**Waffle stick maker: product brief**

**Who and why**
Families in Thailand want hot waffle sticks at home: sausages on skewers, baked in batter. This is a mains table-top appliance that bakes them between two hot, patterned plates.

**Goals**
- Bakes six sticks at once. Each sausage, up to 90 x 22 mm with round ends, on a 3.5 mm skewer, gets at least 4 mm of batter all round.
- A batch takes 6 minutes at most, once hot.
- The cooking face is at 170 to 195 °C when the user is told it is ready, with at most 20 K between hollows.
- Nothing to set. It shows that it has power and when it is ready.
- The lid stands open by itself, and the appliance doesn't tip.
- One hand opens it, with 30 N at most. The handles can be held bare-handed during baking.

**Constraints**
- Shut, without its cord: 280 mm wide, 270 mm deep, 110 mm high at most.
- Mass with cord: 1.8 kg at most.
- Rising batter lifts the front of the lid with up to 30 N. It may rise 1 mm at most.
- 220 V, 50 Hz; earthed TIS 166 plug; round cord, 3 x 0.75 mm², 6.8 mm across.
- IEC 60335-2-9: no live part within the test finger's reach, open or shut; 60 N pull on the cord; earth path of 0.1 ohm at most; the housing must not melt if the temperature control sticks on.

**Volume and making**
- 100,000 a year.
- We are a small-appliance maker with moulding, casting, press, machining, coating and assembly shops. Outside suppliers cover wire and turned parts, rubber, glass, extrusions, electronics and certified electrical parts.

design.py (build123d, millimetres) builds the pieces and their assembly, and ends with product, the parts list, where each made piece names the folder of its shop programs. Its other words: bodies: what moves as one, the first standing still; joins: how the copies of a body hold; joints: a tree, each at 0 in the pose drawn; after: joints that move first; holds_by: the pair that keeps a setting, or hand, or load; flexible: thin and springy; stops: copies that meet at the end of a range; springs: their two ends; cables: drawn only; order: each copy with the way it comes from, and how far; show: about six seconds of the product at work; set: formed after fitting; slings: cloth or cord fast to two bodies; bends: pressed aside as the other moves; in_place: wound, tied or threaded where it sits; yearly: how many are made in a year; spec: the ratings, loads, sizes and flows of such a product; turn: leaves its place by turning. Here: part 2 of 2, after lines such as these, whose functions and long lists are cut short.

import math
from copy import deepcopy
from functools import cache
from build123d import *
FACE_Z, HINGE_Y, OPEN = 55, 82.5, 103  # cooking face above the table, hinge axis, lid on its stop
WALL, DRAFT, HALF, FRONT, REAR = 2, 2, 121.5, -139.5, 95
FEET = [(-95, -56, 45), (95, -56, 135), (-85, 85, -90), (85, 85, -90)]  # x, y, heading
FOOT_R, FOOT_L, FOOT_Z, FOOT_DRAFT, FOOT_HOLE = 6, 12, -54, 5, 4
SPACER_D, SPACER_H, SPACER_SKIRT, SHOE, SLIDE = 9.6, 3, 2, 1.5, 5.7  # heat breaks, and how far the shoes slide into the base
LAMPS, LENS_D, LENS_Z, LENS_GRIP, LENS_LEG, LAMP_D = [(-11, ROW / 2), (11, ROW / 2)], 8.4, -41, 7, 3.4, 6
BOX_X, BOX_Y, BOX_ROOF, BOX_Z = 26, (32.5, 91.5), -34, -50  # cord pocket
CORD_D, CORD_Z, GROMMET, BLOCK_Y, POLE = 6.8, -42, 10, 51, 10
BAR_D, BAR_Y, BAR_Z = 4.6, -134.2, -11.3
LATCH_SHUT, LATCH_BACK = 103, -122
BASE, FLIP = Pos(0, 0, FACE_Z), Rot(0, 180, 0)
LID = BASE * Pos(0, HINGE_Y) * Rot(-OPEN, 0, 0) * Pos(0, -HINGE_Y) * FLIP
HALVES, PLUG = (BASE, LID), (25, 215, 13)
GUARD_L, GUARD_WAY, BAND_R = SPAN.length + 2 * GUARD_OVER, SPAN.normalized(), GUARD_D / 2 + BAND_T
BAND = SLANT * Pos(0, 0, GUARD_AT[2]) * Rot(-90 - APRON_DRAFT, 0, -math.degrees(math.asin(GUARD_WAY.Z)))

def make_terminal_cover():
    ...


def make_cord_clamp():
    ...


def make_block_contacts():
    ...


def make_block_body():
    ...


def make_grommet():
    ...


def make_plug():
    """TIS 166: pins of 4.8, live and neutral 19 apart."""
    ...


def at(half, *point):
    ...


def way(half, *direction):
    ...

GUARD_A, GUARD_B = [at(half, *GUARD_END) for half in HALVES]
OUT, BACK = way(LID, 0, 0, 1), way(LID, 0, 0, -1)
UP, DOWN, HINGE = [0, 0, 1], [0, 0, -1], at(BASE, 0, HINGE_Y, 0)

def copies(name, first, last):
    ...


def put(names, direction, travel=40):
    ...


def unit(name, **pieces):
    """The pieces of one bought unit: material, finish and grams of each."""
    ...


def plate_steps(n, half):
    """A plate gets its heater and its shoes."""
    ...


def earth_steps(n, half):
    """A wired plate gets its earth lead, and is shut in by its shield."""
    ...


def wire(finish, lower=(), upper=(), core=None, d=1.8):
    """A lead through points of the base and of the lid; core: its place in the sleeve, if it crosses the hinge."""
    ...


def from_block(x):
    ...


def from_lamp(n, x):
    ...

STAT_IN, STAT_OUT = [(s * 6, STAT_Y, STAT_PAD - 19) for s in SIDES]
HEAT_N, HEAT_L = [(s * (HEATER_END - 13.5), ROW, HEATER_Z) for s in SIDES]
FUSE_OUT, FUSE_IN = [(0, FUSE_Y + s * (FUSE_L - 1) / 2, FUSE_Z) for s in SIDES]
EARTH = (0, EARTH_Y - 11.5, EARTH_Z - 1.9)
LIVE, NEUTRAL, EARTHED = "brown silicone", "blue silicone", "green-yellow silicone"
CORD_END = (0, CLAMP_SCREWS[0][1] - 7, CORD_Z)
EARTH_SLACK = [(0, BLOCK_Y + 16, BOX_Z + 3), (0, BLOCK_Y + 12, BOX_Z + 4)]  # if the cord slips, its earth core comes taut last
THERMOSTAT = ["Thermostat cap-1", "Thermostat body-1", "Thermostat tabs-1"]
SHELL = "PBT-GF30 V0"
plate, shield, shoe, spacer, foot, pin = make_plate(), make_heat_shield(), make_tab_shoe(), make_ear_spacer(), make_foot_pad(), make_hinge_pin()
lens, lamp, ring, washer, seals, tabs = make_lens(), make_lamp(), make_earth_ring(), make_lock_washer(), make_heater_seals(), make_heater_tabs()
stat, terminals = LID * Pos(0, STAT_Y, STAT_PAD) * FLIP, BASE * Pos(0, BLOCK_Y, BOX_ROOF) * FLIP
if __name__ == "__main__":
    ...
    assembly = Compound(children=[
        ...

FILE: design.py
        LID * Pos(*LAMPS[1], LENS_Z) * lamp,  # Green lamp-1
        terminals * make_block_body(),  # Terminal block-1
        terminals * make_block_contacts(),  # Terminal contacts-1
        BASE * make_cord_clamp(),  # Cord clamp-1
        BASE * Pos(0, BOX_Y[1] + 0.95, CORD_Z) * Rot(90, 0, 0) * make_grommet(),  # Cord grommet-1
        BASE * make_terminal_cover(),  # Terminal cover-1
        *[BASE * Pos(x, y, FOOT_Z) * foot for x, y, _ in FEET],  # Foot pad

        Pos(*PLUG) * make_plug(),  # Mains plug-1
    ])

product = {
    "name": "Six-stick waffle maker", "yearly": 100000,
    "pieces": {
        "Base shell": {"folder": "base_shell", "material": SHELL, "finish": "#e9ded2 plastic"},
        "Lid shell": {"folder": "lid_shell", "material": SHELL, "finish": "#e9ded2 plastic"},
        "Handle cover": {"folder": "handle_cover", "material": SHELL, "finish": "#08080a plastic"},
        "Latch": {"folder": "latch", "material": "PA6", "finish": "#5a483e plastic", "flexible": True},
        "Cooking plate": {"folder": "cooking_plate", "material": "aluminium A380", "finish": "#222328 paint", "set": True},
        "Hinge pin": {"folder": "hinge_pin", "material": "stainless steel 304", "finish": "stainless steel"},
        "Wire guard": {"folder": "wire_guard", "material": "stainless steel 304", "finish": "stainless steel"},
        "Heat shield": {"folder": "heat_shield", "material": "aluminium 3003-H14", "finish": "#17181a paint"},
        "Tab shoe": {"folder": "tab_shoe", "material": "PPS-GF40", "finish": "black plastic"},
        "Ear spacer": {"folder": "ear_spacer", "material": "PPS-GF40", "finish": "black plastic"},
        "Ear bush": {"folder": "ear_bush", "material": "PPS-GF40", "finish": "black plastic"},
        "Fuse clamp": {"folder": "fuse_clamp", "material": "galvanised steel DX51D", "finish": "zinc steel"},
        "Red lens": {"folder": "lens", "material": "PC", "finish": "clear red plastic"},
        "Green lens": {"folder": "lens", "material": "PC", "finish": "clear green plastic"},
        "Cord clamp": {"folder": "cord_clamp", "material": "PA6 V0", "finish": "white plastic"},
        "Terminal cover": {"folder": "terminal_cover", "material": SHELL, "finish": "#e9ded2 plastic"},
        "Foot pad": {"folder": "foot_pad", "material": "rubber EPDM", "finish": "black rubber"},
        "Plate screw": {"bought": "TAPPING 3.5x19", "finish": "blackened steel"},
        "Cover screw": {"bought": "TAPPING 2.9x9.5", "finish": "blackened steel"},
        "Shield screw": {"bought": "ISO7045 M4x8"},
        "Fixing screw": {"bought": "ISO7045 M3x6"},
        "Earth screw": {"bought": "ISO7045 M4x8"},
        **unit("spring lock washer M4, DIN 127 B, 4.1 x 7.6 x 0.9", Lock_washer=("spring steel", "zinc steel", 0.2)),
        **unit("bare crimp ring terminal M4, 0.5-1.5 mm2", Earth_ring=("copper, tinned", "tin", 0.7)),
        **unit("tubular heating element 220 V 320 W, 6.5 x 440, loop", Heater_tube=("stainless steel", "stainless steel", 56),
               Heater_seals=("ceramic", "white ceramic", 0.5), Heater_tabs=("steel, nickel-plated", "nickel", 0.6)),
        **unit("ceramic bimetal disc thermostat, 170 C, opens when hot, 10 A, raised bracket", Thermostat_cap=("aluminium", "aluminium", 2.3),
               Thermostat_body=("steatite ceramic", "white ceramic", 4.2), Thermostat_tabs=("nickel-plated steel", "nickel", 0.6)),
        **unit("thermal fuse 216 C, 10 A, 250 V, in a silicone-glass sleeve", Thermal_fuse=("silicone", "white", 1.5)),
        **unit("neon lamp 220 V with resistor, in a clear silicone jacket", Neon_lamp=("silicone", "clear", 1)),
        **unit("green phosphor glow lamp 220 V with resistor, in a clear silicone jacket", Green_lamp=("silicone", "clear", 1)),
        **unit("P-clip 8 mm, plain steel band 7 x 0.6, black zinc, M3", Guard_clip=("steel", "blackened steel", 1.4)),
        **unit("silicone-glass sleeving 6.4 x 5.4, class H", Wire_sleeve=("silicone", "black", 1.4)),
        **unit("porcelain terminal block, 3 poles, 2.5 mm2, 250 V, 16 A", Terminal_block=("porcelain", "white ceramic", 10), Terminal_contacts=("brass", "brass", 5)),
        **unit("rubber grommet for a 10 mm hole, 10 x 6.8, 2 mm panel", Cord_grommet=("rubber", "black rubber", 0.7)),
        **unit("mains plug TIS 166, earthed, 10 A, with 1 m cord 3 x 0.75 mm2", Mains_plug=("pvc", "black plastic", 100)),
    },
    "bodies": {
        "base": ["Base shell-1"],
        "lid": ["Lid shell-1", "Handle cover-1", "Red lens-1", "Green lens-1", "Neon lamp-1", "Green lamp-1", *THERMOSTAT, *copies("Cover screw", 1, 4),
                *copies("Fixing screw", 2, 3), "Fixing screw-5", *copies("Lock washer", 5, 6),
                *[f"{name}-2" for name in ("Cooking plate", "Hinge pin", "Heat shield", "Heater tube", "Heater seals", "Heater tabs", "Earth ring", "Lock washer", "Earth screw", "Guard clip")],
                *[copy for name in ("Tab shoe", "Ear spacer", "Ear bush", "Plate screw", "Shield screw") for copy in copies(name, 3, 4)]],
        "latch": ["Latch-1"],
    },
    "joins": [
        *[[f"Cooking plate-{n}", f"Heater tube-{n}", "stake"] for n in (1, 2)],
        *[[f"Hinge pin-{n}", f"Cooking plate-{n}", "press"] for n in (1, 2)],
        *[[f"Tab shoe-{n}", f"Cooking plate-{(n + 1) // 2}", "press"] for n in (1, 2, 3, 4)],
        *[[name, "Base shell-1", "snap"] for name in copies("Foot pad", 1, 4)],
        ["Red lens-1", "Lid shell-1", "snap"], ["Green lens-1", "Lid shell-1", "snap"],
        ["Neon lamp-1", "Red lens-1", "press"], ["Green lamp-1", "Green lens-1", "press"],
        ["Guard clip-1", "Wire guard-1", "clamp"],
    ],
    "joints": [
        {"name": "lid", "type": "hinge", "on": "base", "moves": "lid", "at": HINGE, "axis": [1, 0, 0], "range": [0, OPEN], "holds_by": "hand"},
        {"name": "latch", "type": "hinge", "on": "lid", "moves": "latch", "at": at(LID, 0, BAR_Y, BAR_Z), "axis": [1, 0, 0],
         "range": [LATCH_BACK, LATCH_SHUT], "after": {"lid": OPEN}, "holds_by": ["Latch-1", "Lid shell-1"]},
    ],
    "stops": [
        {"joint": "lid", "at": 0, "between": ["Cooking plate-2", "Cooking plate-1"]},
        {"joint": "lid", "at": OPEN, "between": ["Cooking plate-2", "Cooking plate-1"]},
        {"joint": "latch", "at": LATCH_SHUT, "between": ["Latch-1", "Base shell-1"]},
        {"joint": "latch", "at": LATCH_BACK, "between": ["Latch-1", "Lid shell-1"]},
    ],
    "bends": [["Latch-1", "Base shell-1"]],
    "springs": [{"copy": "Wire guard-1", "from": ["base", GUARD_A], "to": ["lid", GUARD_B]}],
    "slings": [["Wire sleeve-1", "base", "lid"]],
    "cables": [
        wire("black rubber", [CORD_END, (0, REAR, CORD_Z), (0, REAR + 15, CORD_Z), (PLUG[0], PLUG[1] - 65, CORD_Z), (PLUG[0], PLUG[1] - 50, CORD_Z)], d=CORD_D),
        *[wire(core, [CORD_END, *slack, (x, BLOCK_Y + 11, BOX_ROOF - 4), (x, BLOCK_Y + 6, BOX_ROOF - 4)])
          for core, x, slack in ((LIVE, POLE, []), (EARTHED, 0, EARTH_SLACK), (NEUTRAL, -POLE, []))],
        wire(LIVE, [*from_block(POLE), (4, 30, -21), (0, 8, -11), FUSE_IN]),
        wire(LIVE, [FUSE_OUT, (0, -29, -11), (-2, -20, -17), (-3, 28, -17), (-8, 53, -17)], [(-8, 53, -17), (-3, 28, -17), (-4, 0, -22), STAT_IN], core=(1.1, 1.1)),
        wire(LIVE, upper=[STAT_OUT, (4, 0, -22), (4, 36, -23), HEAT_L]),
        wire(LIVE, [HEAT_L, (4, 54, -24)], [(4, 54, -24), HEAT_L], core=(1.1, -1.1)),
        wire(NEUTRAL, [*from_block(-POLE), (-6, 40, -23), HEAT_N]),
        wire(NEUTRAL, [HEAT_N, (-12, 52, -25)], [(-12, 52, -25), HEAT_N], core=(-1.1, -1.1)),
        wire(EARTHED, [*from_block(0), (0, 42, -17), EARTH]),
        wire(EARTHED, [EARTH, (2, 45, -16), (0, 52, -20)], [(0, 52, -20), (2, 45, -16), EARTH], core=(-1.1, 1.1)),
        wire("white silicone", upper=[*from_lamp(0, 1), (-8, 0, -24), STAT_IN], d=1.2),
        wire("white silicone", upper=[*from_lamp(0, -1), (-17, 18, -24), (-15, 32, -24), HEAT_N], d=1.2),
        wire("white silicone", upper=[*from_lamp(1, -1), (0, 0, -25), STAT_IN], d=1.2),
        wire("white silicone", upper=[*from_lamp(1, 1), (8, 0, -24), STAT_OUT], d=1.2),
    ],
    "order": [
        {"group": "upper plate", "steps": plate_steps(2, LID)},
        {"group": "guard", "steps": [{"put": ["Wire guard-1"]}, put("Guard clip-1", list(-GUARD_WAY)), put("Guard clip-2", list(GUARD_WAY))]},
        {"group": "plates", "steps": [  # the bare plates are hinged face to face, then opened and wired from behind
            *plate_steps(1, BASE), {**put("@upper plate", UP, 60), "turn": {"at": HINGE, "axis": [1, 0, 0], "angle": OPEN}},
            put("Hinge pin-1", [-1, 0, 0], 70), put("Hinge pin-2", [1, 0, 0], 70),
            put("@guard", list(GUARD_WAY.cross(Vector(1, 0, 0)).normalized())),
            *[put(f"Fixing screw-{n}", way(half * BAND, 0, 0, 1)) for n, half in zip((4, 5), HALVES)], {"put": ["Wire sleeve-1"], "in_place": "threaded"},
            put("Thermal fuse-1", DOWN), put("Fuse clamp-1", DOWN), put("Fixing screw-1", DOWN), put(THERMOSTAT, BACK), put(copies("Fixing screw", 2, 3), BACK),
            *earth_steps(1, BASE), *earth_steps(2, LID)]},
        {"group": "lid", "steps": [{"put": ["Lid shell-1"]}, put(["Red lens-1", "Green lens-1"], BACK), put(["Neon lamp-1", "Green lamp-1"], OUT, 50),
                                   put(copies("Ear spacer", 3, 4), OUT)]},
        {"put": ["Base shell-1"]}, put(copies("Ear spacer", 1, 2), UP), {"put": ["@plates"], "path": [[0, SLIDE, 0], [0, 0, 50]]},
        put(copies("Ear bush", 1, 2), UP), put(copies("Plate screw", 1, 2), UP),
        put("@lid", BACK, 50), put(copies("Ear bush", 3, 4), OUT), put(copies("Plate screw", 3, 4), OUT),
        put("Handle cover-1", OUT), put(copies("Cover screw", 1, 4), OUT), put("Latch-1", BACK),
        put(["Terminal block-1", "Terminal contacts-1"], DOWN), put("Mains plug-1", UP), put("Cord grommet-1", DOWN), put("Cord clamp-1", DOWN),
        put(copies("Cover screw", 7, 8), DOWN), put("Terminal cover-1", DOWN), put(copies("Cover screw", 5, 6), DOWN), put(copies("Foot pad", 1, 4), DOWN),
    ],
    "show": [{"move": {"lid": OPEN}, "seconds": 1.5}, {"move": {"latch": LATCH_SHUT}, "seconds": 0.8}, {"light": True, "seconds": 1.4},
             {"move": {"latch": 0}, "seconds": 0.8}, {"move": {"lid": 0}, "seconds": 1.5}],
    "spec": {"volts": 220, "watts": 640, "grams": 1500, "size": [248, None, None], "hot": {"Heater tube-1": 250, "Heater tube-2": 250},
             "loads": [{"joint": "latch", "newtons": 30}]},
}
